We sell upgrades to people with small or older desktop PCs, and we need a graphics card that fits where the long ones don't. Plan on 200,000 a year. It goes into any x16 PCI Express socket and the standard two-slot opening of a case. It should be no more than 185 mm long from the bracket's outer face and under 500 g. By the card standard, nothing but the bracket may stand more than 34.8 mm above the board's face or 2.67 mm behind it. Buyers have old and new monitors, so it needs DisplayPort, HDMI and DVI, and 8 GB of memory.

The processor is settled: 95 W, eight PCI Express lanes, a 33 mm square package 1.4 mm high with a bare 13 x 15 mm die 0.8 mm high on top. Keep the die under 95 °C in 35 °C case air, and pressed with 60 to 160 N. The slot may supply 75 W at most. Power supplies offer six-pin cables (75 W) and eight-pin ones (150 W).

Cases hold the card every way up. People push it home with about 60 N anywhere along the top edge, push the power plug in with 60 N and a display plug with 45 N, and none of that may damage it. Our repair people want to change a fan without breaking the joint between cooler and processor. Many cases have a window, so the cooler's face shouldn't look like a plain lid. Without processor and memory I'd like it to cost about $45 to build.

---

**What 95 W in two slots asks for**

The die may run 60 K above the case's air. A paste film of 0.05 mm at 5 W/mK takes 95 × 0.00005 / (5 × 0.000195) = 5 K, which leaves 55 K for metal and air. The whole card turns about 120 W into heat. With a 10 K rise, that needs 120 / (1.2 × 1005 × 10) = 0.010 m³/s of air.

The other load cases come from hands: 60 N on the top edge, at worst at one end; 60 N on the power plug, beyond the end of the contacts; and 45 N on a display plug.

**One fan, two fans or a blower**

| Option | At the brief's limits | Verdict |
|---|---|---|
| One 89 mm axial fan over a radial sink | 5,470 mm² swept by the blades, so 1.8 m/s | chosen |
| Two 80 mm axial fans | 8,540 mm² with the same hub, so 1.2 m/s, but a second motor and a longer card | loses on cost |
| Blower that exhausts through the bracket | about 1,300 mm² of vents above the sockets, so nearly 8 m/s | loses on pressure and noise |

The heights above the board's face are then: sink 1.9 to 18.4 mm, motor base from 19.0, blades from 25.1, and the shroud's top at 34.5.

**A sink that surrounds the die**

The sink is 95 x 114 mm and 16.5 mm high. A solid core of 21 mm radius covers the die. From it run 36 curved fins that fork on the way out, and four thick spokes for the fixings. Spreading from the small die takes about 95 × 0.48 / (200 × 0.014) = 16 K of the 55 K, and the air's own warming 5 K on average. The fins wet about 0.08 m² (an estimate), so the air must take 95 / (0.08 × 0.84 × 34) = 42 W/m²K, which narrow slots can give if the fan keeps up its flow.

Aluminium should do. For a fin 0.9 mm thick and 36 mm long at 42 W/m²K, mL = 0.036 × √(84 / (200 × 0.0009)) = 0.78, which is about 0.84 fin efficiency. Copper or heat pipes would add cost; if the die tests too hot, a copper core would halve the 16 K.

| Process | Effect on this sink |
|---|---|
| Extrusion, sawn and milled | keeps 0.9 mm fins and slots from 0.9 mm wide; chosen |
| Die casting | 1° of draft over 16.5 mm adds 0.3 mm a flank, so fins grow to 1.5 mm at the root and slots lose 0.6 mm; casting alloys also conduct less |

A casting would probably be cheaper a piece. I accept that for the fin area.

**Pressing on a bare die**

If the sink were screwed down to hard stops, an error of 0.15 mm in the stack would thicken the paste by as much: 15 K more. So the sink floats. Four shoulder screws on a 46 mm square pull it down through springs of 30 N/mm, at about 30 N each with the board bowed 0.3 mm. An error of 0.15 mm then changes the total by only 4 × 30 × 0.15 = 18 N. The stand-offs end 0.75 mm above the flat board and only stop a tilt.

Four 2 GB memory chips stand on two sides of the processor. Pads 1 mm thick fill the 0.85 mm gap to the sink.

**Changing the fan with the sink in place**

The shroud's four posts pass through gaps in the fins and stand on the board. Its screws enter from behind and leave the sink alone. The bracket's folded rim overlaps the shroud by about 2 mm, so the bracket comes off first. Then shroud and fan lift off together while the sink's springs stay tight.

Posts on the sink would be only 13.3 mm long, but a push on the shroud would then reach the die. The floating sink tips at about 107 N × 6.5 mm = 0.7 Nm, and 60 N on the shroud would give 60 × 20.5 mm = 1.2 Nm. The bare die would bear on one edge and could crack.

A 60 N push at one end of the shroud gives each post 15 N directly and 60 × 83 / (4 × 54) = 23 N from the twist, about 36 N together at the worst post. Over its 31.7 mm, a post 5.1 mm thick at the root would see 36 × 31.7 / 13 = 88 MPa, against roughly 55 MPa for PC-ABS. So the posts widen from 4.8 mm at the foot to 6.9 mm at the root, which gives 36 × 31.7 / 32 = 36 MPa. Their corner with the roof is still drawn sharp, and a notch factor of only 1.5 makes that 54 MPa, so it needs a fillet, to be sized before release. Even if its foot only hinged on the board, the worst post would sway 36 × 31.7³ / (3 × 2300 × 77) = 2.2 mm at the root and 1.7 mm level with the sink's top, where the fins leave it 2.2 mm. This takes the shroud's roof as stiff: if it turned by 0.5 / 18.4 = 0.027 rad at the post's root, the 0.5 mm left would be gone. Play in the screw holes can take (5.3 - 4.8) / 2 + (2.5 - 2.2) / 2 = 0.4 mm of it beforehand, so the gaps in the fins must grow.

**A fan that hangs any way up**

Nine blades run 1.8 mm or more from the duct and 1.5 mm above the fan's screw heads. A 3 mm shaft runs in an oiled bronze sleeve, which costs less than two ball bearings. A thrust washer at each end of the sleeve and a lock washer on the shaft hold the rotor in every position, with 0.3 mm of end play.

**Contacts, power and bracket**

With eight lanes, a full x16 edge would carry 33 more contacts a face for nothing. The short x8 edge fits the same socket, and a separate hook still reaches the x16 latch.

The core needs about 100 W with its conversion loss, more than a six-pin cable's 75 W. One eight-pin socket carries it all. The slot feeds only memory, fan and small rails.

When the power plug goes in, the card pivots on the end of its contacts and lifts the bracket with 60 × 54 / 98 = 33 N. The case screws sit 5.1 mm from the bracket's face, so the tab's bend sees 33 × 5.1 / 4.2 = 40 MPa, well below the 140 MPa at which the softest DC01 yields.

**Materials and processes at 200,000 a year**

| Piece | Material | Process | What it asks of the shape |
|---|---|---|---|
| Shroud | PC-ABS V0 | injection moulding | 1.8 mm walls, 1° draft, arms under the opening so no slides |
| Impeller | PC | moulded over yoke and shaft | blades that don't overlap in plan |
| Motor base | PBT-GF30 V0 | injection moulding | straight pull, lead channel open below |
| Yoke | steel DC01, zinc plated | blanked, drawn, pierced | generous corner radius |
| Shaft | stainless 420 | cut, grooved, hardened, ground | plain cylinder with two grooves |
| Heat sink | aluminium 6063-T6 | extruded, sawn, milled | one section, rounded slot roots |
| Bracket | steel DC01, nickel plated | progressive die | webs wider than the sheet, bend reliefs |
| Main and driver boards | FR4 | etched, routed, reflowed | room round screws |
| Thermal pads; badge and bearing seal | silicone; PET film | steel-rule die | plain outlines |

Bought: processor, memory, sockets, fan header and plug, stator, ring magnet, sleeve, washers, stand-offs, springs, screws, jack posts and paste.

**Order of assembly**

1. Solder the chips and sockets to the main board.
2. Press the sleeve into the motor base. Lower the driver board with its lead and stator, with the plug passing through the notch in the floor.
3. Screw the base to the shroud. Add the upper washer, the rotor with its magnet and badge glued on, the lower washer, the lock washer and the seal.
4. Fit stand-offs, pads and paste to the sink. Set it on the board and tighten the sprung screws crosswise.
5. Screw on the shroud from behind and plug in the fan.
6. Add the bracket and jack posts.

**Check against the brief**

| Target | Verdict |
|---|---|
| 185 mm from the bracket's face | met: 167.4 mm |
| 34.8 mm above the board | met nominally: 34.5 mm; the 0.3 mm left must cover the scatter of the moulding and the bow of the board, to be gauged on the first cards |
| 2.67 mm behind the board | met nominally: 2.2 to 2.3 mm; with sink screw heads of 0.7 mm, a board relaxed by heat could exceed the limit by 0.15 mm (estimate), so they are 0.5 mm high, at the price of a shallower cross recess; the worst stack is then 2.67 + 0.15 - 0.2 = 2.62 mm; the 0.05 mm left rests on the estimate, so it must be gauged on cards that have run hot |
| 500 g | met: 410 g, which leaves 90 g for the voltage regulators that aren't drawn |
| x16 socket, two-slot opening | met: x8 edge 1.57 mm thick with the 1.9 mm key notch; bracket slots 20.32 mm apart |
| Three kinds of monitor, 8 GB | met: one socket each, 4 × 2 GB |
| Die under 95 °C | to be tested; estimate 82 to 85 °C at full fan speed |
| 60 to 160 N on the die | to be tested; estimate 85 to 138 N over the tolerances |
| 75 W from the slot | to be tested; estimate about 17 W. Missed so far are the board's voltage regulators, which the model doesn't have: their number, their room beside the sink and their cooling must be worked out |
| 60 N on the top edge | to be tested; by the sums above the posts see 36 MPa without the notch and, if the roof is stiff, clear the sink by as little as 0.1 mm; they need the fillets and larger gaps, and see below |
| 60 N on the power plug, 45 N on a display plug | bracket fine at 40 MPa for the first; solder joints and the second to be tested |
| Fan change with the joint intact | met if the bracket comes off first; the shroud's screws bear on the board, so turning them doesn't load the sink |
| Looks | sunk chequered panel and ribs; to be judged on the first mouldings |
| $45 | not costed, so quotes must be had before release; served by one fan, a sleeve bearing, an all-aluminium sink, the short contact edge and no back plate |

Trade-offs I know of:

- The floating sink still tips on the die at about 0.7 Nm, so with the shroud off nothing may lean on it. Springs, pads and finally the stand-offs catch it, but by then the bare die bears on one edge and could crack. That stays open: the die needs a supporting frame round it, or the repair people a guard over the sink. Duct, fan bosses and fan end at least 0.4 mm above the sink; whether the shroud's roof and the board give more than that under a push isn't worked out, nor how far the roof turns at the posts and what stress it sees there. The first cards need strain gauges, also for the bow in the board.
- The shroud's posts need core pins 1.85 mm thick and 31 mm long, which can bend in the mould, and their thick roots could leave sink marks in the face. The first mouldings must show both.
- The memory pads touch metal over only about half of each chip, because the slots pass over them; the chips' temperature must be measured along with the die's.
- The thin fins beside a solid core need an extruder who specialises in heat sinks.
- Out of the case, a knock of several newtons on the bracket's free end can bend its 0.8 mm sheet. A stiffening bead or a guard in the packaging has yet to be designed.
- The bearing sleeve is held by moulded ribs whose crests must keep to ±0.055 mm. They need gauging, and the first mouldings a push-out test.

design.py (build123d, millimetres) builds the pieces and their assembly, and ends with product, the parts list, where each made piece names the folder of its shop programs. Its other words: bodies: what moves as one, the first standing still; joins: how the copies of a body hold; joints: a tree, each at 0 in the pose drawn; flexible: thin and springy; cables: drawn only; order: each copy with the way it comes from, and how far; show: about six seconds of the product at work; stands: false if it is held, hung or bolted down; mounted: what a wall, door or bench holds; part_of: the larger machine; yearly: how many are made in a year; spec: the ratings, loads, sizes and flows of such a product; tolerances: datums, sizes and fits that matter, by piece. Part 1 of 2:

FILE: design.py
"""Compact two-slot graphics card: one axial fan over a radial-fin heat sink, under a moulded shroud.

The card lies on its back. The fan's axis is z, the bracket is at -y and the contact edge at +x.
"""
from math import degrees, hypot, radians, sqrt, tan

from build123d import *


# Bracket: PCI Express CEM, full height, two slots
SHEET, BEND_R = 0.8, 0.8
BRACKET_X, BRACKET_Y, BRACKET_Z = -41.5, -86.5, 3.2  # the tab's seat, the outer face, the lower edge
BRACKET_L, SLOT_W, SLOT_PITCH = 120, 18.42, 20.32
TONGUE_W, TONGUE_L = 10.2, 7.3
TAB_L, TAB_STEP, TAB_SLOT, TAB_SCREW = 11.4, 2.5, 4.4, 5.1  # slots for 6-32 or M3 case screws
RIM_X, RIM_W = (-35.5, 56), 3.8
VENT, VENT_PITCH, VENT_X, VENT_Z, VENT_ROWS, VENT_COLUMNS = 5, 6.4, 61.5, 19.2, 4, 15
BEND = BEND_R + SHEET
BRACKET_TOP = BRACKET_Z + SLOT_PITCH + SLOT_W
TIP_X = BRACKET_X + BRACKET_L
SHOULDER = (SLOT_W - TONGUE_W) / 2
TAPER_X = TIP_X - TONGUE_L - SHOULDER
LUG_X, LUG_Y, LUG_END = (-32.5, 55.8), -79, -75.5
LUG_SPANS = (-35.5, -29.5), (52.5, 65.5)  # the lower lug ends 1.2 short of the motherboard
LUG_THREAD, COLLAR_H, RELIEF = 2.5, 0.8, 1
VENTS = [(VENT_X - VENT_PITCH * (i + j % 2 / 2), VENT_Z + j * VENT_PITCH * sqrt(3) / 2) for j in range(VENT_ROWS) for i in range(VENT_COLUMNS)]

# Main board: PCI Express CEM, x8 contact tab
BOARD_T, FACE_Z = 1.57, BRACKET_Z + 2.84  # the standard's connector window, 12.06 wide, begins 0.35 above the face
BOARD_Z = FACE_Z - BOARD_T
FINGER_X, KEY_Y = BRACKET_X + 104.85, BRACKET_Y + 59.05
KEY_W, KEY_DEPTH, FINGER_SPAN = 1.9, 8.4, (KEY_Y - 12.15, KEY_Y + 39.15)
BACK_X, EDGE_X, FOOT_X = FINGER_X - 111.15, FINGER_X - 12.75, FINGER_X - 4.5
BOARD_Y, FOOT_Y, GUARD_Y = (-85, 80), KEY_Y - 42.15, (KEY_Y - 23.8, KEY_Y - 20.15)
HOOK_X, HOOK_Y = (EDGE_X + 4.75, FINGER_X - 3.5), (KEY_Y + 75.5, KEY_Y + 80, KEY_Y + 87.5)  # retention hook for the x16 socket's latch
GPU_X = 2  # the processor and the sink's core lie off the fan's axis, toward the contact edge
GPU, GPU_H, DIE, DIE_H, PASTE_T = 33, 1.4, (13, 15), 0.8, 0.05
MEMORY, MEMORY_H, MEMORY_OUT, MEMORY_PITCH, MEMORY_SIDES = (12, 14), 1, 25, 15, (90, 180)
PAD, PAD_R, PAD_T = (MEMORY[0], MEMORY[1] + MEMORY_PITCH), 0.5, 1
DP_X, HDMI_X, DVI_X, DVI_H, JACK_PITCH, JACK_THREAD = -18.3, 2.5, 33, 9.6, 32.4, 2.84
DP_L, HDMI_L, SHELL_T, PORT_PLAY = 12, 9, 0.4, 0.25
PORT_Z = 1.2  # the mouths stand so high above the board, with their shells inside the window
DP_MOUTH = (-8.05, 1.3), (-6.75, 0), (8.05, 0), (8.05, 4.76), (-8.05, 4.76)  # DisplayPort
HDMI_MOUTH = (-7, 1.5), (-5.3, 0), (5.3, 0), (7, 1.5), (7, 4.55), (-7, 4.55)  # HDMI type A
DVI_MOUTH = (-11.6, 2), (-10.8, 0), (10.8, 0), (11.6, 2), (11.6, 7.2), (-11.6, 7.2)  # DVI-D
POWER_Y, POWER, POWER_PITCH = 66, (12.8, 18, 9.6), 4.2  # PCI Express 8-pin
POWER_PIN = BACK_X + 13.9, POWER_Y - 1.5 * POWER_PITCH  # its first pin
DVI_PIN = DVI_X - 9.525, BRACKET_Y + SHEET + 9.63  # its first pin
HEADER_AT, HEADER, PLUG, PLUG_OUT, HEADER_PITCH = (-46.5, -50), (7.6, 9.9, 4.8), (6.5, 8.8, 3.4), 2, 2  # its mouth faces the board's edge, under the skirt

# Heat sink
SEAT_Z, SEAT_D, SEAT_H = FACE_Z + GPU_H + DIE_H + PASTE_T, 26, 0.4  # the milled seat for the die
SINK_Z, SINK_H = SEAT_Z - SEAT_H, 16.5
SINK_R, SINK_W = 57, 95
SINK_TOP = SINK_Z + SINK_H
CORE_R, STEM_R, TWIST = 21, 26.5, 0.45  # the fins leave the core radially, then turn clockwise by so many degrees a mm
SPOKE_ANGLE, FIN_PITCH, STEMS = 49.5, 7.5, 9  # each quarter has a spoke, three pitches wide, and nine forked fins
COMB_ANGLE, COMB_PITCH, COMB_SLOTS, SPOKE_RELIEF = 50, 3.45, 5, 1  # each spoke ends in a comb; the slot before it is a degree wider
ROOT_SLOT = (CORE_R, 1.5), (23.5, 1.85), (STEM_R, 2.3), (30, 1.9), (34, 1.75), (40, 2.1), (46, 2.35), (SINK_R + 2, 3.1)  # radius and width
FORK_SLOT = (33.5, 0.9), (40, 1.3), (46, 1.8), (SINK_R + 2, 2.6)
LATE_FORK_SLOT = (42.5, 1.5), *FORK_SLOT[2:]  # in the first fin after a spoke
COMB_SLOT = (40, 1.4), *FORK_SLOT[2:]
MOUNT, MOUNT_THREAD, MOUNT_HOLE, MOUNT_SHOULDER, SHOULDER_L = 46, 2.5, 5.3, 4.8, 3.8
STUD, STUD_L, STUD_DEPTH, STUD_SEAT, STANDOFF_AF = 4, 5, 6.5, 8.5, 7
STANDOFF_H = 1.5  # a tilt stop only, 0.75 off the board, which bows by half of that: the sink floats on its springs
SCREW_Z = SEAT_Z - STANDOFF_H - SHOULDER_L
POST_R, POST_HOLE, POST_ROOM = 54, 2.5, (10.4, 9)  # the room for each of the shroud's posts, along the fins and across them
POST_ANGLE = COMB_ANGLE + COMB_PITCH / 2  # on a fin of each comb; this fin and its two neighbours stop short of the post

# Shroud
TOP_Z, WALL, DRAFT, RELIEF_H = 40.5, 1.8, 1, 1
SKIRT_Z = 17
LOW_Z = TOP_Z - RELIEF_H
LEFT, RIGHT, NEAR, FAR = -53.4, 52.8, -84.9, 80.9
SLANT = 41.5
FRAME_CUTS = -106.5, 72.8  # where the frame's two slanted edges cross x = 0
FIELD_X, FIELD_FAR, CREASE_X, CREASE_DROP = (-51.7, 50.6), 79.9, (-45.3, 44.3), 3.5
LEDGE_X, LEDGE_DROP, BEVEL_X = -49.6, 1.5, 48.6
RIB_W, RIB_OUT = 1.2, 1.2
RIB_Y = [77.4 + 5.25 * k for k in range(8)] + [-110.8 - 4.5 * k for k in range(3)]  # where they cross x = 0
PANEL = (-47.6, 62), (-32.6, 77), (-7.2, 77), (45.2, 30.4), (45.2, -57), (21, -81), (-21, -81), (-47.6, -58.3)
PANEL_R, CHECK, CHECK_DEPTH = 3, 2.1, (0.05, 0.4)
TRIANGLES = ((-47.6, 77), (-47.6, 64.5), (-35, 77)), ((44.5, -81), (44.5, -60), (23.5, -81))
OPENING_R, DUCT_Z = 46.5, SINK_TOP + 0.5  # duct and fan bosses stay clear of the floating sink
ARM_ANGLE, ARM_R, ARM_W, ARM_Z, ARM_TOP = 33.5, 16.5, (9.5, 13), 26.5, 29
EAR_W, EAR_R, EAR_T, FIXING_R = 7, 28.5, 1.2, 24.3
FAN_THREAD, BOSS_D, FAN_PILOT, POST_D, POST_PILOT = 1.6, 3.8, 1.3, (4.8, 6.9), 1.85  # the posts widen from foot to root

# Fan
BLADES, HUB_R, TIP_R, HUB_Z, HUB_H, HUB_WALL = 9, 15.5, 44.5, 30, 10, 1.5
BLADE_ROWS = (14, 46, 15), (22, 55.5, 30.5), (30, 65, 42.5), (38, 74.5, 52.5), (46.5, 85.5, 63)  # radius; angles of the leading and trailing edge
BLADE_Z, BLADE_EDGE, BLADE_T, CAMBER = (2, 8.7), 1.25, 1.6, 0.03  # heights on the hub; camber for each mm of chord
BAND, BAND_H = (0.48, 0.88), 0.15  # the matt band along each blade, as shares of the chord
BLADE_ROOT, HUB_DRAFT = (HUB_R, 47.8, 18.2), 0.11
BADGE_D, FILM_T = 28.6, 0.2
GATE_D, GATE_H = 5, 0.8  # a well under the badge takes the sprue's stub
SEAL_D = 16
YOKE_T, YOKE_BEND, YOKE_KEY, YOKE_KEY_R, HUB_BOSS = 0.5, 1, 2, 6, 6.4
YOKE_R, YOKE_H = HUB_R - HUB_WALL, HUB_H - HUB_WALL
MAGNET, MAGNET_H, STATOR_R, STATOR_H, STATOR_BORE = (26.8, 24), 7, 11.5, 4, 8.5
COIL_OHMS = 24  # at 0.25 A and 3,000 rpm this leaves 1.3 W for the blades
MAGNET_Z = HUB_Z + YOKE_H - YOKE_T - 0.56 - MAGNET_H  # pushed home against the yoke's corner
BASE_Z, BASE_T, TUBE_D, TUBE_FOOT, TUBE_LIP = 25, 1.2, 8.4, 9.8, 5.3
CLIP_ROOM = 6.2  # the clip spreads to 5.7 as it passes over the shaft
BUSH_Z, BUSH_D, BUSH_L, WASHER_D, WASHER_T = 28.5, 6, 6, 5, 0.5
BUSH_GRIP, BUSH_BAND, BUSH_ROOM, BUSH_LEAD_IN = 0.07, 0.055, 0.15, 0.7  # the bush, ISO 2795 with its outside r6 or s7, stands on crush ribs, clear of the tube's wall
CRUSH_RIBS, CRUSH_R, CRUSH_LAND, CRUSH_ANGLE = 6, 0.3, 0.05, 15  # turned so that the melt's fronts meet where the tube's wall bends little
SHAFT_Z, SHAFT_D, SHAFT_L, SHAFT_PLAY, SHAFT_POINT = 26.4, 3, 12.2, 0.03, 0.5
CLIP_GROOVE, KEY_GROOVE = (2.3, 0.8, 1.4), (2.5, 10, 11)  # diameter, from, to: for the clip, and to key the hub
DRIVER_Z, DRIVER_R, DRIVER_T = ARM_TOP - EAR_T, 13.5, 0.8
PIN_R, LEAD_R, LEAD_PITCH, LEAD_D, LEAD_SLOT, COMB_L, COMB_H = 6.2, 11.5, 1.8, 1, 0.8, 2, 1.6
NOTCH_R, NOTCH_W, COMB_LEAD_IN = 9, 10, 0.2  # the notch in the base's floor bares the lead's pads and passes its plug
LEAD_ARM_R, LEAD_ARM_W = 39, 9.4
LEAD_W = LEAD_ARM_W - 2 * BASE_T
LEAD_ANGLE = ARM_ANGLE + 180

UP = Align.CENTER, Align.CENTER, Align.MIN
DOWN = Align.CENTER, Align.CENTER, Align.MAX


def polar(r, angle):
    return Vector(r, 0).rotate(Axis.Z, angle)


def on_fin(r, angle):
    """The point at radius r on the fin that leaves the sink's core at this angle."""
    return polar(r, angle - TWIST * max(r - STEM_R, 0))


def slant_x(y, crossing):
    return (crossing - y) / tan(radians(SLANT))


def slant_y(x, crossing):
    return crossing - x * tan(radians(SLANT))


CORE = Pos(GPU_X, 0)
POSTS = [CORE.position + on_fin(POST_R, POST_ANGLE + 90 * k) for k in range(4)]
MOUNTS = [(GPU_X + x * MOUNT / 2, y * MOUNT / 2) for x in (-1, 1) for y in (-1, 1)]
MEMORIES = [CORE * Rot(0, 0, side) * Pos(MEMORY_OUT, way * MEMORY_PITCH / 2) for side in MEMORY_SIDES for way in (-1, 1)]
JACKS = [(DVI_X + way * JACK_PITCH / 2, FACE_Z + DVI_H / 2) for way in (-1, 1)]
PORTS = (DP_X, DP_MOUTH), (HDMI_X, HDMI_MOUTH), (DVI_X, DVI_MOUTH)

FRAME_PLAN = (LEFT, FAR), (LEFT, slant_y(LEFT, FRAME_CUTS[0])), (slant_x(NEAR, FRAME_CUTS[0]), NEAR), (RIGHT, NEAR), (RIGHT, slant_y(RIGHT, FRAME_CUTS[1])), (slant_x(FAR, FRAME_CUTS[1]), FAR)
FIELD_PLAN = (FIELD_X[0], FIELD_FAR), (FIELD_X[0], NEAR + 5.5), (CREASE_X[0], NEAR), (FIELD_X[1], NEAR), (FIELD_X[1], FIELD_FAR - 5.5), (CREASE_X[1], FIELD_FAR)
RIB_PLAN = (FIELD_X[0] - RIB_OUT, FIELD_FAR), (FIELD_X[0] - RIB_OUT, NEAR), (FIELD_X[1] + RIB_OUT, NEAR), (FIELD_X[1] + RIB_OUT, FIELD_FAR)
FRAME_ROOF = (RIGHT, TOP_Z - CREASE_DROP), (BEVEL_X, TOP_Z), (LEDGE_X, TOP_Z), (LEDGE_X - LEDGE_DROP, TOP_Z - LEDGE_DROP), (LEFT, TOP_Z - LEDGE_DROP)
FIELD_ROOF = (FIELD_X[1] + 2, LOW_Z - CREASE_DROP - 1), (CREASE_X[1], LOW_Z), (CREASE_X[0], LOW_Z), (FIELD_X[0] - 2, LOW_Z - CREASE_DROP - 1)


def hood(plan, roof, inset=0, lift=0):
    """A drafted block that stands on the skirt's edge: an outline in plan, under a roof line across the card."""
    with BuildPart() as block:
        with BuildSketch(Plane.XY.offset(SKIRT_Z)):
            Polygon(*plan, align=None)
            if inset:
                offset(amount=-inset, kind=Kind.INTERSECTION)
        extrude(amount=TOP_Z - SKIRT_Z + 1, taper=DRAFT)
        with BuildSketch(Plane.XZ):
            Polygon(*[(x, z + lift) for x, z in roof], (roof[-1][0], 0), (roof[0][0], 0), align=None)
        extrude(amount=100, both=True, mode=Mode.INTERSECT)
    return block.part


def shroud_windows():
    """The notches in the skirt for the power plug and toward the bracket's vents"""
    with BuildPart() as windows:
        for plane, width, height in (Plane((LEFT, POWER_Y, SKIRT_Z), (0, 1, 0), (1, 0, 0)), 24, 6), (Plane((10, NEAR, SKIRT_Z), (1, 0, 0), (0, -1, 0)), 68, 18):
            with BuildSketch(plane):
                Trapezoid(width, height, 80, align=(Align.CENTER, Align.MIN))
            extrude(amount=5, both=True)
    return windows.part


def chequer():
    with BuildPart() as column:
        with BuildSketch(Plane.YZ.offset(-CHECK / 2)):
            Polygon(*[(k * CHECK, LOW_Z - CHECK_DEPTH[k % 2]) for k in range(-40, 41)], (40 * CHECK, TOP_Z), (-40 * CHECK, TOP_Z), align=None)
        extrude(amount=CHECK)
    with BuildPart() as border:
        with BuildSketch(Plane.XY.offset(LOW_Z)):
            Polygon(*PANEL, align=None)
            offset(amount=-1.6)
            Circle(OPENING_R + 0.5, mode=Mode.SUBTRACT)
        extrude(amount=RELIEF_H / 2, both=True)
    return [strip for k in range(-21, 21) for strip in (Pos(k * CHECK, k % 2 * CHECK) * column.part & border.part).solids()]


def make_shroud():
    ceiling = LOW_Z - WALL
    with BuildPart() as ribs:
        with BuildSketch(Plane.XY.offset(TOP_Z + 1)):
            for y in RIB_Y:
                x = 30 if y > 0 else -40
                with Locations((x, slant_y(x, y))):
                    Rectangle(120, RIB_W, rotation=-SLANT)
        extrude(amount=SKIRT_Z - TOP_Z - 1, taper=-DRAFT / 2)
        add(hood(RIB_PLAN, FIELD_ROOF, lift=RELIEF_H), mode=Mode.INTERSECT)
    with BuildPart() as shroud:
        add([hood(FRAME_PLAN, FRAME_ROOF), hood(FIELD_PLAN, FIELD_ROOF), ribs.part])
        add(hood(FRAME_PLAN, FRAME_ROOF, WALL, ceiling - TOP_Z), mode=Mode.SUBTRACT)
        add(hood(FIELD_PLAN, FIELD_ROOF, WALL, -WALL), mode=Mode.SUBTRACT)
        add(shroud_windows(), mode=Mode.SUBTRACT)
        # Sunk panel and corner triangles
        with BuildSketch(Plane.XY.offset(TOP_Z)) as panel:
            Polygon(*PANEL, align=None)
            fillet(panel.vertices(), PANEL_R)
        extrude(amount=-RELIEF_H, taper=40, mode=Mode.SUBTRACT)
        for corners in TRIANGLES:
            with BuildSketch(Plane.XY.offset(TOP_Z)):
                Polygon(*corners, align=None)
            extrude(amount=-RELIEF_H / 2, taper=40, mode=Mode.SUBTRACT)
        # Duct round the fan; its lip comes down to the fins, with a notch for the lead
        with Locations((0, 0, ARM_Z)):
            Cone(OPENING_R + 1.3, OPENING_R + 1.5, LOW_Z - ARM_Z - 1, align=UP)
            Cone(OPENING_R - 0.25, OPENING_R, TOP_Z - ARM_Z, align=UP, mode=Mode.SUBTRACT)
        with BuildSketch(Plane.XY.offset(ARM_Z)):
            Circle(OPENING_R + 1.3)
            Circle(OPENING_R - 0.25, mode=Mode.SUBTRACT)
            with PolarLocations(OPENING_R, 1, LEAD_ANGLE):
                Rectangle(5, LEAD_W, mode=Mode.SUBTRACT)
        extrude(amount=DUCT_Z - ARM_Z)
        # Three arms, each with a seat and a boss for an ear of the motor base
        with BuildSketch(Plane.XY.offset(ARM_Z)):
            with PolarLocations(ARM_R, 3, ARM_ANGLE):
                Polygon((0, -ARM_W[0] / 2), (32, -ARM_W[1] / 2), (32, ARM_W[1] / 2), (0, ARM_W[0] / 2), align=None)
            Circle(OPENING_R + 0.5, mode=Mode.INTERSECT)
        extrude(amount=ARM_TOP - ARM_Z)
        with BuildSketch(Plane.XY.offset(ARM_TOP)):
            with PolarLocations(EAR_R / 2, 3, ARM_ANGLE):
                RectangleRounded(EAR_R + 0.4, EAR_W + 0.4, 1.2)
        extrude(amount=-EAR_T, mode=Mode.SUBTRACT)
        with Locations((0, 0, DUCT_Z)):
            with PolarLocations(FIXING_R, 3, ARM_ANGLE):
                Cylinder(BOSS_D / 2, ARM_Z - DUCT_Z, align=UP)
                Cylinder(FAN_PILOT / 2, ARM_TOP - DUCT_Z, align=UP, mode=Mode.SUBTRACT)
        # Four posts that pass the sink and stand on the board
        with Locations((0, 0, FACE_Z)):
            with Locations(*POSTS):
                Cone(POST_D[0] / 2, POST_D[1] / 2, ceiling - FACE_Z + 0.1, align=UP)
                Cone(POST_PILOT / 2, POST_PILOT / 2 - 0.12, ceiling - FACE_Z - 1, align=UP, mode=Mode.SUBTRACT)
        add(chequer(), mode=Mode.SUBTRACT)
    return shroud.part


def blade_section(r, lead, trail):
    """The upright plane through a blade's chord, with its origin under the trailing edge, and the chord's length."""
    chord = polar(r, lead) - polar(r, trail)
    return Plane(polar(r, trail), chord, chord.cross(Vector(0, 0, 1))), chord.length

def make_impeller():
    low, high = BLADE_Z
    with BuildPart() as blade:
        for row in BLADE_ROWS:
            plane, chord = blade_section(*row)
            half = hypot(chord, high - low) / chord / 2
            with BuildSketch(plane):
                with BuildLine():
                    back, face = (ThreePointArc((0, low + side * BLADE_EDGE), (chord / 2, (low + high) / 2 + CAMBER * chord + side * BLADE_T), (chord, high + side * BLADE_EDGE), mode=Mode.PRIVATE) for side in (half, -half))
                    band = Pos(0, BAND_H) * back.edge().trim(*BAND)
                    add([face.edge(), back.edge().trim(0, BAND[0]), band, back.edge().trim(BAND[1], 1)])
                    for end in 0, 1:
                        Line(back @ end, face @ end)
                        Line(back @ BAND[end], band @ end)
                make_face()
        loft()
        Cylinder(TIP_R, HUB_H, align=UP, mode=Mode.INTERSECT)
    with BuildPart() as heel:  # under each blade the hub's draft is reversed
        plane, chord = blade_section(*BLADE_ROOT)
        with BuildSketch(plane):
            Polygon((-0.3, 0), (chord + 0.9, 0), (chord, high), (0, low), align=None)
        extrude(amount=2, both=True)
        Cone(HUB_R + 0.03, HUB_R + 0.03 + HUB_DRAFT, HUB_H, align=UP, mode=Mode.INTERSECT)
    with BuildPart() as impeller:
        Cone(HUB_R, HUB_R - HUB_DRAFT, HUB_H, align=UP)
        fillet(impeller.edges().sort_by(Axis.Z)[-1], 0.5)
        with PolarLocations(0, BLADES):
            add(blade.part)
            add(heel.part)
        with Locations((0, 0, HUB_H)):
            Cone(GATE_D / 2 - GATE_H, GATE_D / 2, GATE_H, align=DOWN, mode=Mode.SUBTRACT)
        # The hub is moulded over the yoke and the shaft
        with BuildSketch(Plane.XZ) as room:
            Polygon((0, 0), (YOKE_R, 0), (YOKE_R, YOKE_H), (0, YOKE_H), align=None)
            fillet(room.vertices().group_by(Axis.X)[-1].sort_by(Axis.Y)[-1], YOKE_BEND + YOKE_T)
        revolve(axis=Axis.Z, mode=Mode.SUBTRACT)
        with Locations((0, 0, YOKE_H)):
            Cylinder(HUB_BOSS / 2, HUB_Z + YOKE_H - BUSH_Z - BUSH_L - WASHER_T, align=DOWN)
            with PolarLocations(YOKE_KEY_R, 3):
                Cylinder(YOKE_KEY / 2, YOKE_T, align=DOWN)
        add(Pos(0, 0, SHAFT_Z - HUB_Z) * make_shaft(), mode=Mode.SUBTRACT)
    return impeller.part


def cup(radius, height, corner):
    with BuildPart() as solid:
        Cylinder(radius, height, align=UP)
        fillet(solid.edges().sort_by(Axis.Z)[-1], corner)
    return solid.part


def make_yoke():
    with BuildPart() as yoke:
        add(cup(YOKE_R, YOKE_H, YOKE_BEND + YOKE_T))
        add(cup(YOKE_R - YOKE_T, YOKE_H - YOKE_T, YOKE_BEND), mode=Mode.SUBTRACT)
        Hole(HUB_BOSS / 2)
        with PolarLocations(YOKE_KEY_R, 3):
            Hole(YOKE_KEY / 2)
    return yoke.part


def make_shaft():
    with BuildPart() as shaft:
        Cylinder((SHAFT_D - SHAFT_PLAY) / 2, SHAFT_L, align=UP)
        chamfer(shaft.edges().filter_by(GeomType.CIRCLE), SHAFT_POINT)
        for d, start, end in CLIP_GROOVE, KEY_GROOVE:
            with BuildSketch(Plane.XY.offset(start)):
                Circle(SHAFT_D)
                Circle(d / 2, mode=Mode.SUBTRACT)
            extrude(amount=end - start, mode=Mode.SUBTRACT)
    return shaft.part

def make_motor_base():
    rim, seat, ledge = ARM_TOP - BASE_Z, BUSH_Z - BASE_Z, DRIVER_Z - BASE_Z
    mouth, bore, crest, root = seat + BUSH_L, (BUSH_D + BUSH_ROOM) / 2, (BUSH_D - BUSH_GRIP) / 2, HUB_R + 0.5
    with BuildPart() as base:
        with BuildSketch(Plane.XY.offset(rim)):
            with PolarLocations(EAR_R / 2, 3):
                RectangleRounded(EAR_R, EAR_W, 1)
            with Locations((-LEAD_ARM_R / 2, 0)):
                RectangleRounded(LEAD_ARM_R, LEAD_ARM_W, 1)
            Circle(HUB_R - BASE_T / 2, mode=Mode.SUBTRACT)
        extrude(amount=-EAR_T)
        # The fourth arm is a channel over the lead; the wires are pressed from below into a comb at each end
        with BuildSketch(Plane.XY.offset(rim - EAR_T)):
            with Locations((-LEAD_ARM_R / 2, 0)):
                RectangleRounded(LEAD_ARM_R, LEAD_ARM_W, 1)
            with Locations((-root / 2, 0)):
                Rectangle(root, LEAD_W, mode=Mode.SUBTRACT)
            with Locations((-(LEAD_ARM_R + root) / 2, 0)):
                Rectangle(LEAD_ARM_R - root - 2 * COMB_L, LEAD_W, mode=Mode.SUBTRACT)
                with GridLocations(0, LEAD_PITCH, 1, 4):
                    Rectangle(LEAD_ARM_R, LEAD_SLOT, mode=Mode.SUBTRACT)
            Circle(HUB_R - BASE_T / 2, mode=Mode.SUBTRACT)
        extrude(amount=-COMB_H)
        chamfer(base.edges().filter_by(Axis.X).group_by(Axis.Z)[0].group_by(SortBy.LENGTH).group(COMB_L), COMB_LEAD_IN)
        # Cup and bearing tube: a ledge for the driver board, a lip for the bush, a recess for the clip
        with BuildSketch(Plane.XZ):
            Polygon((TUBE_FOOT / 2 - BASE_T, 0), (HUB_R - 0.1, 0), (HUB_R, rim - EAR_T), (HUB_R, rim), (HUB_R - BASE_T, rim), (HUB_R - BASE_T - 0.1, BASE_T), (TUBE_FOOT / 2, BASE_T), (TUBE_FOOT / 2, ledge),
                    (TUBE_D / 2, ledge), (TUBE_D / 2 - 0.07, mouth), (bore + 0.05, mouth), (bore, seat), (TUBE_LIP / 2, seat), (TUBE_LIP / 2, ledge), (CLIP_ROOM / 2, ledge), align=None)
        revolve(axis=Axis.Z)
        # V-shaped crush ribs with a lead-in: they grip the bush, and their crests give way to what the moulding scatters
        with BuildSketch(Plane.XY.offset(seat)):
            with PolarLocations(crest + CRUSH_R - CRUSH_LAND * sqrt(3) / 2, CRUSH_RIBS, CRUSH_ANGLE):
                RegularPolygon(CRUSH_R, 3, rotation=180)
            Circle(crest, mode=Mode.SUBTRACT)
        extrude(amount=BUSH_L)
        with Locations((0, 0, mouth)):
            Cone(crest, bore + 0.1, BUSH_LEAD_IN, align=DOWN, mode=Mode.SUBTRACT)
        # The lead's way out is open underneath: a gap in the rim, over a notch in the floor
        with Locations((-(root + NOTCH_R) / 2, 0)):
            Box(root - NOTCH_R, LEAD_W, rim, align=UP, mode=Mode.SUBTRACT)
            Box(root - NOTCH_R, NOTCH_W, BASE_T, align=UP, mode=Mode.SUBTRACT)
        with PolarLocations(FIXING_R, 3):
            Hole(FAN_THREAD / 2 + 0.2)
    return base.part


def fin_slot(rows, wider=0):
    """One slot between fins, with rounded corners at its root; rows give its width at each radius, and one flank may be set back by some degrees."""
    with BuildSketch() as slot:
        with BuildLine():
            left, right = (Spline([on_fin(r, side * degrees(w / 2 / r) + more) for r, w in rows]) for side, more in ((1, wider), (-1, 0)))
            for end in 0, 1:
                Line(left @ end, right @ end)
        make_face()
        fillet(slot.vertices().sort_by_distance((0, 0))[:2], 0.4 * rows[0][1])
    return slot.sketch


def sink_section():
    stems = [SPOKE_ANGLE + FIN_PITCH * (k + 2) for k in range(STEMS)]
    quarter = ((fin_slot(ROOT_SLOT), [angle - FIN_PITCH / 2 for angle in stems]),
               (fin_slot(ROOT_SLOT, SPOKE_RELIEF), [stems[-1] + FIN_PITCH / 2]),
               (fin_slot(LATE_FORK_SLOT), stems[:1]),
               (fin_slot(FORK_SLOT), stems[1:]),
               (fin_slot(COMB_SLOT), [COMB_ANGLE + COMB_PITCH * (k - COMB_SLOTS // 2) for k in range(COMB_SLOTS)]))
    post = on_fin(POST_R, POST_ANGLE)
    outward = post - on_fin(POST_R - 8, POST_ANGLE)
    with BuildSketch() as section:
        Rectangle(SINK_W, 2 * SINK_R + 1)
        with Locations(CORE):
            Circle(SINK_R, mode=Mode.INTERSECT)
            with PolarLocations(0, 4):
                add([Rot(0, 0, angle) * slot for slot, angles in quarter for angle in angles], mode=Mode.SUBTRACT)
                # A gap in the comb, open outward, lets the shroud's post through to the board
                with Locations(Plane(post, x_dir=outward)):
                    Rectangle(*POST_ROOM, mode=Mode.SUBTRACT)
    return section.sketch


def make_heat_sink():
    with BuildPart() as sink:
        extrude(sink_section(), SINK_H)
        with Locations(CORE):
            Cylinder(SEAT_D / 2, SEAT_H, align=UP, mode=Mode.SUBTRACT)
        with Locations(*MOUNTS):
            for d, depth in (STUD_SEAT, SEAT_H), (STUD, STUD_DEPTH), (3.3, STUD_DEPTH + 2):
                Cylinder(d / 2, depth, align=UP, mode=Mode.SUBTRACT)
    return sink.part


def mouth_outline(mouth, grow):
    """A display socket's mouth, grown all round; the board's face is at 0."""
    with BuildSketch() as outline:
        with Locations((0, PORT_Z)):
            Polygon(*mouth, align=None)
        if grow:
            offset(amount=grow)
    return outline.sketch


def bracket_plate():
    """The flat face of the bracket in x and z, up to the starts of its bends."""
    root, lug, notch = BRACKET_X + BEND_R, FACE_Z + BEND, BRACKET_Z + SHOULDER
    (a, b), (c, d) = LUG_SPANS
    first, second = ([(start - RELIEF, lug + SHEET), (start, lug + SHEET), (start, lug), (end, lug), (end, lug + SHEET), (end + RELIEF, lug + SHEET)] for start, end in LUG_SPANS)
    edge = [(root, 0), (a - RELIEF - BRACKET_Z, 0), (a - RELIEF, BRACKET_Z), *first, (b + RELIEF, BRACKET_Z), (c - RELIEF, BRACKET_Z), *second,
            (d + RELIEF, notch), (TIP_X, notch), (TIP_X, notch + TONGUE_W), (TIP_X - TONGUE_L, notch + TONGUE_W),
            (TAPER_X, BRACKET_Z + SLOT_W), (TAPER_X, BRACKET_Z + SLOT_PITCH), (TIP_X - TONGUE_L, notch + SLOT_PITCH), (TIP_X, notch + SLOT_PITCH), (TIP_X, BRACKET_TOP - SHOULDER),
            (TIP_X - TONGUE_L, BRACKET_TOP - SHOULDER), (TAPER_X, BRACKET_TOP), (RIM_X[1] + RELIEF, BRACKET_TOP), (RIM_X[1] + RELIEF, BRACKET_TOP - TAB_STEP), (RIM_X[1], BRACKET_TOP - TAB_STEP),
            (RIM_X[1], BRACKET_TOP - BEND), (RIM_X[0], BRACKET_TOP - BEND), (RIM_X[0], BRACKET_TOP - TAB_STEP), (root, BRACKET_TOP - TAB_STEP)]
    with BuildSketch() as plate:
        Polygon(*edge, align=None)
        fillet(plate.vertices().group_by(Axis.X)[-1], 1.5)
        with Locations(*VENTS):
            RegularPolygon(VENT / 2, 6, major_radius=False, rotation=30, mode=Mode.SUBTRACT)
        for x, mouth in PORTS:
            with Locations((x, FACE_Z)):
                add(mouth_outline(mouth, SHELL_T + PORT_PLAY), mode=Mode.SUBTRACT)
        with Locations(*JACKS):
            Circle(1.55, mode=Mode.SUBTRACT)
    return plate.sketch


def bracket_tab():
    """The tab that is screwed to the case, in its distance from the outer face and z."""
    with BuildSketch() as tab:
        Polygon((BEND_R, 0), (TAB_L - SHEET, 0), (TAB_L - SHEET, BRACKET_TOP - TAB_STEP), (BEND_R, BRACKET_TOP - TAB_STEP), align=None)
        fillet(tab.vertices().group_by(Axis.X)[-1], 1.5)
        for z, way in (BRACKET_Z, -90), (BRACKET_Z + SLOT_PITCH, 0):
            with Locations(Vector(TAB_SCREW, z) + polar(5, way)):
                SlotCenterToCenter(10, TAB_SLOT, rotation=way, mode=Mode.SUBTRACT)
    return tab.sketch


def bracket_lugs():
    """The two lugs on the board, in x and y."""
    root = BRACKET_Y + BEND
    (a, b), (c, d) = LUG_SPANS
    with BuildSketch() as lugs:
        Polygon((a, root), (b, root), (b, LUG_END), (a, LUG_END), align=None)
        Polygon((c, root), (d, root), (d, root + 1), (d + root + 1 - LUG_END, LUG_END), (c, LUG_END), align=None)
        fillet(lugs.vertices().group_by(Axis.Y)[-1], 1)
    return lugs.sketch


def make_bracket():
    root = BRACKET_Y + BEND
    bends = [(Plane((BRACKET_X + BEND_R, BRACKET_Y - BEND_R, 0), (0, 1, 0), (0, 0, 1)), BRACKET_TOP - TAB_STEP),
             (Plane((RIM_X[0], root, BRACKET_TOP - BEND), (0, 0, 1), (1, 0, 0)), RIM_X[1] - RIM_X[0]),
             *[(Plane((a, root, FACE_Z + BEND), (0, -1, 0), (1, 0, 0)), b - a) for a, b in LUG_SPANS]]
    with BuildPart() as bracket:
        extrude(Plane.XZ.offset(-BRACKET_Y) * bracket_plate(), SHEET, dir=(0, 1, 0))
        extrude(Plane((BRACKET_X, BRACKET_Y, 0), (0, -1, 0), (-1, 0, 0)) * bracket_tab(), SHEET, dir=(-1, 0, 0))
        extrude(Plane.XY.offset(FACE_Z) * bracket_lugs(), SHEET, dir=(0, 0, 1))
        with Locations((RIM_X[0], root, BRACKET_TOP - SHEET)):
            Box(RIM_X[1] - RIM_X[0], RIM_W - BEND, SHEET, align=Align.MIN)
        for plane, length in bends:
            with BuildSketch(plane):
                Circle(BEND)
                Circle(BEND_R, mode=Mode.SUBTRACT)
                Rectangle(BEND, BEND, align=Align.MIN, mode=Mode.INTERSECT)
            extrude(amount=length)
        with Locations(*[(x, LUG_Y, FACE_Z) for x in LUG_X]):
            Cylinder((LUG_THREAD + SHEET) / 2, SHEET + COLLAR_H, align=UP)
            Cylinder(LUG_THREAD / 2, SHEET + COLLAR_H, align=UP, mode=Mode.SUBTRACT)
    return bracket.part


def board_outline():
    (near, far), (start, end), (catch, sole), (heel, stem, toe) = BOARD_Y, FINGER_SPAN, HOOK_X, HOOK_Y
    with BuildSketch() as outline:
        Polygon((BACK_X, near), (FOOT_X, near), (FOOT_X, FOOT_Y), (EDGE_X, FOOT_Y), (EDGE_X, GUARD_Y[0]), (FOOT_X, GUARD_Y[0]), (FOOT_X, GUARD_Y[1]), (EDGE_X, GUARD_Y[1]),
                (EDGE_X, start), (FINGER_X, start), (FINGER_X, end), (EDGE_X, end),
                (EDGE_X, heel), (sole, heel), (sole, toe - 2), (sole - 2, toe), (catch, toe), (catch, stem), (EDGE_X, stem), (EDGE_X, far), (BACK_X, far), align=None)
        fillet(outline.vertices().filter_by(lambda v: v.X < FINGER_X - 1), 1)
        with Locations((FINGER_X, KEY_Y)):
            SlotOverall(2 * KEY_DEPTH, KEY_W, mode=Mode.SUBTRACT)
        chamfer(outline.vertices().group_by(Axis.X)[-1], 0.5)
        with Locations(*POSTS):
            Circle(POST_HOLE / 2, mode=Mode.SUBTRACT)  # for the shroud's screws, so that it comes off while the sink stays on
    return outline.sketch


def make_main_board():
    with BuildPart() as board:
        extrude(board_outline(), BOARD_T)
        with Locations(*MOUNTS):
            Hole(MOUNT_HOLE / 2)
        with Locations(*[(x, LUG_Y) for x in LUG_X]):
            Hole(LUG_THREAD / 2 + 0.1)
        # Pins, pegs and locks of the power and DVI sockets
        with Locations(POWER_PIN):
            with GridLocations(5.5, POWER_PITCH, 2, 4, align=Align.MIN):
                Hole(0.9)
            with Locations((-7.3, 0), (-7.3, 3 * POWER_PITCH)):
                Hole(1.5)
        with Locations(DVI_PIN), Locations((-5.84, -3.81), (0, -7.11), (19.05, -7.11), (24.89, -3.81)):
            Hole(1)
    return board.part


def make_driver_board():
    with BuildPart() as board:
        Cylinder(DRIVER_R, DRIVER_T, align=UP)
        Hole(TUBE_D / 2 + 0.1)
        with PolarLocations(PIN_R, 2, 90):
            Hole(0.45)
    return board.part


def ring(outside, inside, height):
    with BuildPart() as solid:
        with BuildSketch():
            Circle(outside / 2)
            if inside:
                Circle(inside / 2, mode=Mode.SUBTRACT)
        extrude(amount=height)
    return solid.part


def make_badge():
    return ring(BADGE_D, 0, FILM_T)


def make_seal():
    return ring(SEAL_D, 0, FILM_T)


def make_thermal_pad():
    with BuildPart() as pad:
        with BuildSketch():
            RectangleRounded(*PAD, PAD_R)
        extrude(amount=PAD_T)
    return pad.part


def make_stator():
    with BuildPart() as stator:
        Cylinder(PIN_R + 0.8, 2, align=UP)
        with BuildSketch(Plane.XY.offset(2)):
            Circle(STATOR_R)
            Circle(STATOR_R - 1.2, mode=Mode.SUBTRACT)
            with PolarLocations(STATOR_R, 4):
                Rectangle(4, 2, mode=Mode.SUBTRACT)
            with PolarLocations(8, 4, 45):
                Rectangle(6, 3)
            Circle(PIN_R - 0.4)
        extrude(amount=STATOR_H)
        with Locations((0, 0, 2 + STATOR_H / 2)), PolarLocations(7.8, 4, 45):
            Box(3.6, 6, STATOR_H + 3)  # coils
        with PolarLocations(PIN_R, 2, 90):
            Cylinder(0.35, DRIVER_T + 0.8, align=DOWN)  # pins
        Hole(STATOR_BORE / 2)
    return stator.part


def make_clip():
    """A slit washer that springs over the shaft's point into its groove."""
    with BuildPart() as clip:
        add(ring(WASHER_D, CLIP_GROOVE[0], WASHER_T))
        Box(WASHER_D, 0.2, 2, align=(Align.MIN, Align.CENTER, Align.CENTER), mode=Mode.SUBTRACT)
    return clip.part


def make_standoff():
    """The stud points up from z = 0, where the hexagon bears on the sink."""
    with BuildPart() as standoff:
        with BuildSketch():
            RegularPolygon(STANDOFF_AF / 2, 6, major_radius=False)
        extrude(amount=-STANDOFF_H)
        Cylinder(STUD / 2, STUD_L, align=UP)
        Hole(MOUNT_THREAD / 2)
    return standoff.part


def make_processor():
    with BuildPart() as chip:
        Box(GPU, GPU, GPU_H, align=UP)
        Box(*DIE, GPU_H + DIE_H, align=UP)
    return chip.part


def make_display_socket(mouth, length, tongue):
    """The mouth faces -y at y = 0."""
    with BuildPart() as socket:
        extrude(Plane.XZ * mouth_outline(mouth, SHELL_T), length, dir=(0, 1, 0))
        extrude(Plane.XZ * mouth_outline(mouth, 0), length - 2, dir=(0, 1, 0), mode=Mode.SUBTRACT)
        with Locations((0, length / 2, PORT_Z + 2.6)):
            Box(tongue, length - 2, 1.3)
        with Locations((0, length / 2 + 1, 0)):
            Box(tongue, length - 2, PORT_Z - SHELL_T, align=UP)
    return socket.part


def make_dvi_socket():
    with BuildPart() as socket:
        Box(36.8, 11.5, DVI_H, align=(Align.CENTER, Align.MIN, Align.MIN))
        extrude(Plane.XZ * mouth_outline(DVI_MOUTH, SHELL_T), 6.5, dir=(0, -1, 0))
        with BuildSketch(Plane((0, -6.5, DVI_H / 2), (1, 0, 0), (0, -1, 0))):
            with Locations((-2.9, 0)), GridLocations(1.905, 1.905, 8, 3):
                Rectangle(1.2, 1.2)
            with Locations((8.2, 0)):
                Rectangle(4, 0.9)
        extrude(amount=-6, mode=Mode.SUBTRACT)
        with Locations(Plane.XZ), GridLocations(JACK_PITCH, 0, 2, 1), Locations((0, DVI_H / 2)):
            Hole(JACK_THREAD / 2, 6)
    return socket.part


def make_power_socket():
    with BuildPart() as socket:
        Box(*POWER, align=(Align.MIN, Align.CENTER, Align.MIN))
        with Locations((0, 0, POWER[2] / 2)), Locations(Plane.YZ), GridLocations(POWER_PITCH, POWER_PITCH, 4, 2):
            Box(3.8, 3.8, 10, align=UP, mode=Mode.SUBTRACT)
            Box(1.1, 1.1, 16, align=UP)
        with BuildSketch(Plane.XZ):
            Polygon((1, POWER[2]), (4, POWER[2]), (4, POWER[2] + 1.4), align=None)  # catch for the plug's latch
        extrude(amount=1.7, both=True)
    return socket.part

def make_fan_header():
    """The mouth faces -x at x = 0."""
    with BuildPart() as header:
        Box(*HEADER, align=(Align.MIN, Align.CENTER, Align.MIN))
        with Locations((PLUG[0] / 2 - PLUG_OUT, 0, HEADER[2] / 2)):
            Box(PLUG[0], PLUG[1], PLUG[2] - 0.04, mode=Mode.SUBTRACT)  # the walls grip the plug
    return header.part


def make_screw(thread, length, head, head_h, shoulder=0):
    """A cross-recessed screw; the head bears on z = 0."""
    with BuildPart() as screw:
        add(cup(head / 2, head_h, head_h / 2))
        Cylinder(thread / 2, length + shoulder, align=DOWN)
        if shoulder:
            Cylinder(MOUNT_SHOULDER / 2, shoulder, align=DOWN)
        with Locations((0, 0, head_h)), PolarLocations(0, 2, angular_range=180):
            Box(min(head / 2, 3), 0.5, 0.6 * head_h + shoulder / 5, align=DOWN, mode=Mode.SUBTRACT)
    return screw.part


def make_jack_post():
    with BuildPart() as post:
        with BuildSketch():
            RegularPolygon(4.75 / 2, 6, major_radius=False)
        extrude(amount=5)
        Cylinder(JACK_THREAD / 2, 5.5, align=DOWN)
        with Locations((0, 0, 5)):
            Hole(JACK_THREAD / 2, 4)
    return post.part

if __name__ == "__main__":
    flip, fan = Rot(180, 0, 0), Rot(0, 0, ARM_ANGLE)
    pad, memory = make_thermal_pad(), Box(*MEMORY, MEMORY_H, align=UP)
    assembly = Compound(children=[
        Pos(0, 0, BOARD_Z) * make_main_board(),  # Main board-1
        Pos(GPU_X, 0, FACE_Z) * make_processor(),  # Graphics processor-1
        *[Pos(0, 0, FACE_Z) * place * memory for place in MEMORIES],  # Memory chip
        Pos(DP_X, BRACKET_Y, FACE_Z) * make_display_socket(DP_MOUTH, DP_L, 12),  # DisplayPort socket-1
        Pos(HDMI_X, BRACKET_Y, FACE_Z) * make_display_socket(HDMI_MOUTH, HDMI_L, 10.5),  # HDMI socket-1
        Pos(DVI_X, BRACKET_Y + SHEET, FACE_Z) * make_dvi_socket(),  # DVI socket-1
        Pos(BACK_X, POWER_Y, FACE_Z) * make_power_socket(),  # Power socket-1
        Pos(*HEADER_AT, FACE_Z) * make_fan_header(),  # Fan header-1
        Pos(*HEADER_AT, FACE_Z) * Pos(PLUG[0] / 2 - PLUG_OUT, 0, HEADER[2] / 2) * Box(*PLUG),  # Fan plug-1
        Pos(GPU_X, 0, SEAT_Z - PASTE_T) * Box(*DIE, PASTE_T, align=UP),  # Thermal paste-1
        *[CORE * Rot(0, 0, side) * Pos(MEMORY_OUT, 0, FACE_Z + MEMORY_H) * pad for side in MEMORY_SIDES],  # Thermal pad
        Pos(0, 0, SINK_Z) * make_heat_sink(),  # Heat sink-1
        *[Pos(*at, SEAT_Z) * make_standoff() for at in MOUNTS],  # Stand-off
        *[Pos(*at, SCREW_Z) * ring(8, 5, BOARD_Z - SCREW_Z) for at in MOUNTS],  # Sink spring
        *[Pos(*at, SCREW_Z) * flip * make_screw(MOUNT_THREAD, 5, 8.5, 0.5, SHOULDER_L) for at in MOUNTS],  # Sink screw
        Location() * make_shroud(),  # Shroud-1
        *[Pos(at.X, at.Y, BOARD_Z) * flip * make_screw(2.2, 13, 4.2, 1.8) for at in POSTS],  # Shroud screw
        Pos(0, 0, BASE_Z) * fan * make_motor_base(),  # Motor base-1
        Pos(0, 0, BUSH_Z) * ring(BUSH_D, SHAFT_D, BUSH_L),  # Sleeve bearing-1
        Pos(0, 0, DRIVER_Z) * fan * make_driver_board(),  # Driver board-1
        Pos(0, 0, DRIVER_Z + DRIVER_T) * fan * make_stator(),  # Stator-1
        *[Pos(0, 0, z) * ring(WASHER_D, SHAFT_D + 0.1, WASHER_T) for z in (BUSH_Z + BUSH_L, BUSH_Z - WASHER_T)],  # Thrust washer
        Pos(0, 0, SHAFT_Z) * make_shaft(),  # Shaft-1
        Pos(0, 0, HUB_Z) * make_yoke(),  # Yoke-1
        Pos(0, 0, HUB_Z) * make_impeller(),  # Impeller-1
        Pos(0, 0, MAGNET_Z) * ring(*MAGNET, MAGNET_H),  # Ring magnet-1
        Pos(0, 0, SHAFT_Z + CLIP_GROOVE[1]) * fan * make_clip(),  # Retaining clip-1
        Pos(0, 0, BASE_Z - FILM_T) * make_seal(),  # Bearing seal-1
        Pos(0, 0, HUB_Z + HUB_H) * make_badge(),  # Hub badge-1
        *[Pos(polar(FIXING_R, ARM_ANGLE + 120 * k)) * Pos(0, 0, ARM_TOP) * make_screw(FAN_THREAD, 4, 3.8, 0.7) for k in range(3)],  # Fan screw
        Location() * make_bracket(),  # Bracket-1
        *[Pos(x, LUG_Y, BOARD_Z) * flip * make_screw(LUG_THREAD, 4, 5, 2.1) for x in LUG_X],  # Bracket screw
        *[Pos(x, BRACKET_Y, z) * Rot(90, 0, 0) * make_jack_post() for x, z in JACKS],  # Jack post
    ])


def copies(name, count):
    return [f"{name}-{k + 1}" for k in range(count)]


def thread(d, pitch, start, end, x=0, male=True):
    return {"male": male, "d": d, "pitch": pitch, "from": [x, 0, start], "to": [x, 0, end]}


def lead_wire(k):
    """One of the fan's four wires: from its pad along the channel, through the duct's notch, down between sink and skirt, and into the plug."""
    side, high, low = k - 1.5, DRIVER_Z - LEAD_D / 2, SINK_TOP + 0.7
    out, across = polar(1, LEAD_ANGLE), polar(side, LEAD_ANGLE + 90)
    x, y, fold = HEADER_AT[0] - PLUG_OUT, HEADER_AT[1] - side * HEADER_PITCH, POSTS[2].Y + 5.5 - 1.1 * side
    route = [*[(out * r + across * LEAD_PITCH, high, out) for r in (LEAD_R, LEAD_ARM_R)], (out * (OPENING_R - 0.5) + across * 1.1, low, out), (Vector(-SINK_W / 2 + 1, fold), low, (-1, 0, 0)),
             (Vector(-SINK_W / 2 - 2, fold), SINK_TOP - 3, (0, 0, -1)), (Vector(x - 3, y + 4), SKIRT_Z - 4, (0, -1, -0.7)), (Vector(x, y), FACE_Z + HEADER[2] / 2, (1, 0, 0))]
    return {"d": LEAD_D, "finish": "black plastic", "through": [["card", [p.X, p.Y, z], list(way)] for p, z, way in route]}


SOLDERED = ["Graphics processor-1", *copies("Memory chip", 4), "DisplayPort socket-1", "HDMI socket-1", "DVI socket-1", "Power socket-1", "Fan header-1"]
INTERFACES = ["Thermal paste-1", *copies("Thermal pad", 2)]
ABOVE, BELOW = {"from": [0, 0, 1], "travel": 40}, {"from": [0, 0, -1], "travel": 40}
FRONT = {"from": [0, -1, 0], "travel": 30}

product = {
    "name": "Compact single-fan graphics card",
    "yearly": 200000,
    "pieces": {
        "Shroud": {"folder": "shroud", "material": "PC-ABS V0", "finish": "#232325 plastic"},
        "Impeller": {"folder": "impeller", "material": "PC", "finish": "#4d4039 plastic"},  # smoky and translucent
        "Motor base": {"folder": "motor_base", "material": "PBT-GF30 V0", "finish": "black plastic"},
        "Yoke": {"folder": "yoke", "material": "steel DC01", "finish": "zinc steel"},
        "Shaft": {"folder": "shaft", "material": "stainless steel 420", "finish": "stainless steel"},
        "Hub badge": {"folder": "hub_badge", "material": "PET", "finish": "#2c2c31 plastic"},  # badge and seal are self-adhesive film
        "Bearing seal": {"folder": "bearing_seal", "material": "PET", "finish": "white plastic"},
        "Driver board": {"folder": "driver_board", "material": "FR4", "finish": "green"},
        "Main board": {"folder": "main_board", "material": "FR4", "finish": "black"},
        "Heat sink": {"folder": "heat_sink", "material": "aluminium 6063-T6", "finish": "aluminium"},
        "Thermal pad": {"folder": "thermal_pad", "material": "silicone", "finish": "#96403f rubber"},  # a ceramic-filled gap filler, Shore 00 30, squeezed 0.15 by the sink's core and fins with about 7 N
        "Bracket": {"folder": "bracket", "material": "steel DC01", "finish": "nickel", "threads": [{"male": False, "d": LUG_THREAD, "pitch": 0.45, "from": [x, LUG_Y, FACE_Z], "to": [x, LUG_Y, FACE_Z + SHEET + COLLAR_H]} for x in LUG_X]},
        "Graphics processor": {"bought": "graphics processor, flip-chip BGA 33 x 33, 1.05 V 95 W", "material": "silicon on laminate", "finish": "dark green plastic", "grams": 5},
        "Memory chip": {"bought": "GDDR6 memory chip 2 GB, BGA-180 12 x 14, 1.35 V 2.5 W", "material": "silicon in epoxy", "finish": "black plastic", "grams": 0.4},
        "DisplayPort socket": {"bought": "DisplayPort socket, 20 pins, right angle", "material": "steel shell", "finish": "nickel", "grams": 2.5},
        "HDMI socket": {"bought": "HDMI type A socket, 19 pins, right angle", "material": "steel shell", "finish": "nickel", "grams": 2},
        "DVI socket": {"bought": "DVI-D dual-link socket, 24 + 1 pins, right angle", "material": "PBT and steel", "finish": "black plastic", "grams": 9,
                       "threads": [{"male": False, "d": JACK_THREAD, "pitch": 0.635, "from": [x - DVI_X, 0, DVI_H / 2], "to": [x - DVI_X, 6, DVI_H / 2]} for x, z in JACKS]},
        "Power socket": {"bought": "PCI Express power socket, 8 pins at 4.2, right angle, 12 V 150 W", "material": "nylon and brass", "finish": "black plastic", "grams": 4},
        "Fan header": {"bought": "fan header, 4 pins at 2.0, right angle", "material": "nylon and brass", "finish": "white plastic", "grams": 0.3},
        "Fan plug": {"bought": "crimp plug of the fan lead, 4 contacts at 2.0", "material": "nylon and brass", "finish": "white plastic", "grams": 0.3},
        "Thermal paste": {"bought": "thermal paste 5 W/mK, one dose", "material": "filled silicone", "finish": "grey", "grams": 0.05},
        "Stator": {"bought": f"wound stator of a brushless fan motor, 4 coils, 23 x 4, {COIL_OHMS} ohm, 12 V 3 W", "material": "steel and copper", "finish": "copper", "grams": 10},
        "Ring magnet": {"bought": "ring magnet 26.8 x 24 x 7, 4 poles", "material": "bonded ferrite", "finish": "dark grey", "grams": 3.1},
        "Sleeve bearing": {"bought": "sintered bronze bush 3 x 6 x 6", "material": "sintered bronze SINT-A50, oil-soaked", "finish": "bronze", "grams": 0.84},
        "Thrust washer": {"bought": "thrust washer for fan shafts 3.1 x 5 x 0.5", "material": "nylon", "finish": "white plastic", "grams": 0.01},
        "Retaining clip": {"bought": "slit lock washer for fan shafts 2.3 x 5 x 0.5", "material": "polyester", "finish": "white plastic", "grams": 0.01, "flexible": True},
        "Stand-off": {"bought": "hexagon stand-off 7 x 1.5 with M4 x 5 stud and locking patch, tapped through M2.5", "material": "steel", "finish": "nickel", "grams": 0.75,
                      "threads": [thread(STUD, 0.7, 0, STUD_L), thread(MOUNT_THREAD, 0.45, -STANDOFF_H, STUD_L, male=False)]},
        "Sink spring": {"bought": "multi-turn wave spring for bore 8 and shaft 5, free length 2.8, 30 N at 1.8", "material": "stainless spring steel", "finish": "stainless steel", "grams": 0.1},
        "Sink screw": {"bought": "low-head shoulder screw M2.5 x 5 with locking patch, head 8.5 x 0.5, shoulder 4.8 x 3.8", "material": "steel", "finish": "nickel", "grams": 1,
                       "threads": [thread(MOUNT_THREAD, 0.45, -SHOULDER_L, -SHOULDER_L - 5)]},
        "Shroud screw": {"bought": "TAPPING 2.2x13"},
        "Fan screw": {"bought": "wafer-head screw for plastics 1.6 x 4", "material": "steel", "finish": "nickel", "grams": 0.12, "threads": [thread(FAN_THREAD, -0.55, 0, -4)]},
        "Bracket screw": {"bought": "ISO7045 M2.5x4"},
        "Jack post": {"bought": "hexagon jack post 4-40 UNC", "material": "brass", "finish": "nickel", "grams": 0.8, "threads": [thread(JACK_THREAD, 0.635, 0, -5.5)]},
    },
    # The board is drawn flat, before the springs bow it by about 0.3
    "bodies": {"card": ["Main board-1"], "rotor": ["Impeller-1", "Shaft-1", "Yoke-1", "Ring magnet-1", "Hub badge-1", "Retaining clip-1"]},
    "joins": [
        *[[part, "Main board-1", "solder"] for part in SOLDERED],
        ["Fan plug-1", "Fan header-1", "press"],  # held by its sprung contacts and a friction ramp, and pulled out by hand
        ["Sleeve bearing-1", "Motor base-1", "press"],
        ["Stator-1", "Driver board-1", "solder"],
        ["Stator-1", "Motor base-1", "glue"],
        ["Bearing seal-1", "Motor base-1", "glue"],
        ["Impeller-1", "Shaft-1", "overmould"],
        ["Impeller-1", "Yoke-1", "overmould"],
        ["Ring magnet-1", "Yoke-1", "glue"],
        ["Retaining clip-1", "Shaft-1", "snap"],
        ["Hub badge-1", "Impeller-1", "glue"],
        *[[part, "Heat sink-1", "glue"] for part in INTERFACES],
    ],
    "joints": [{"name": "fan", "type": "hinge", "on": "card", "moves": "rotor", "at": [0, 0, BUSH_Z + BUSH_L / 2], "axis": [0, 0, 1]}],  # 0.3 of end play, with a thrust washer on each oiled end of the bush
    "cables": [lead_wire(k) for k in range(4)],
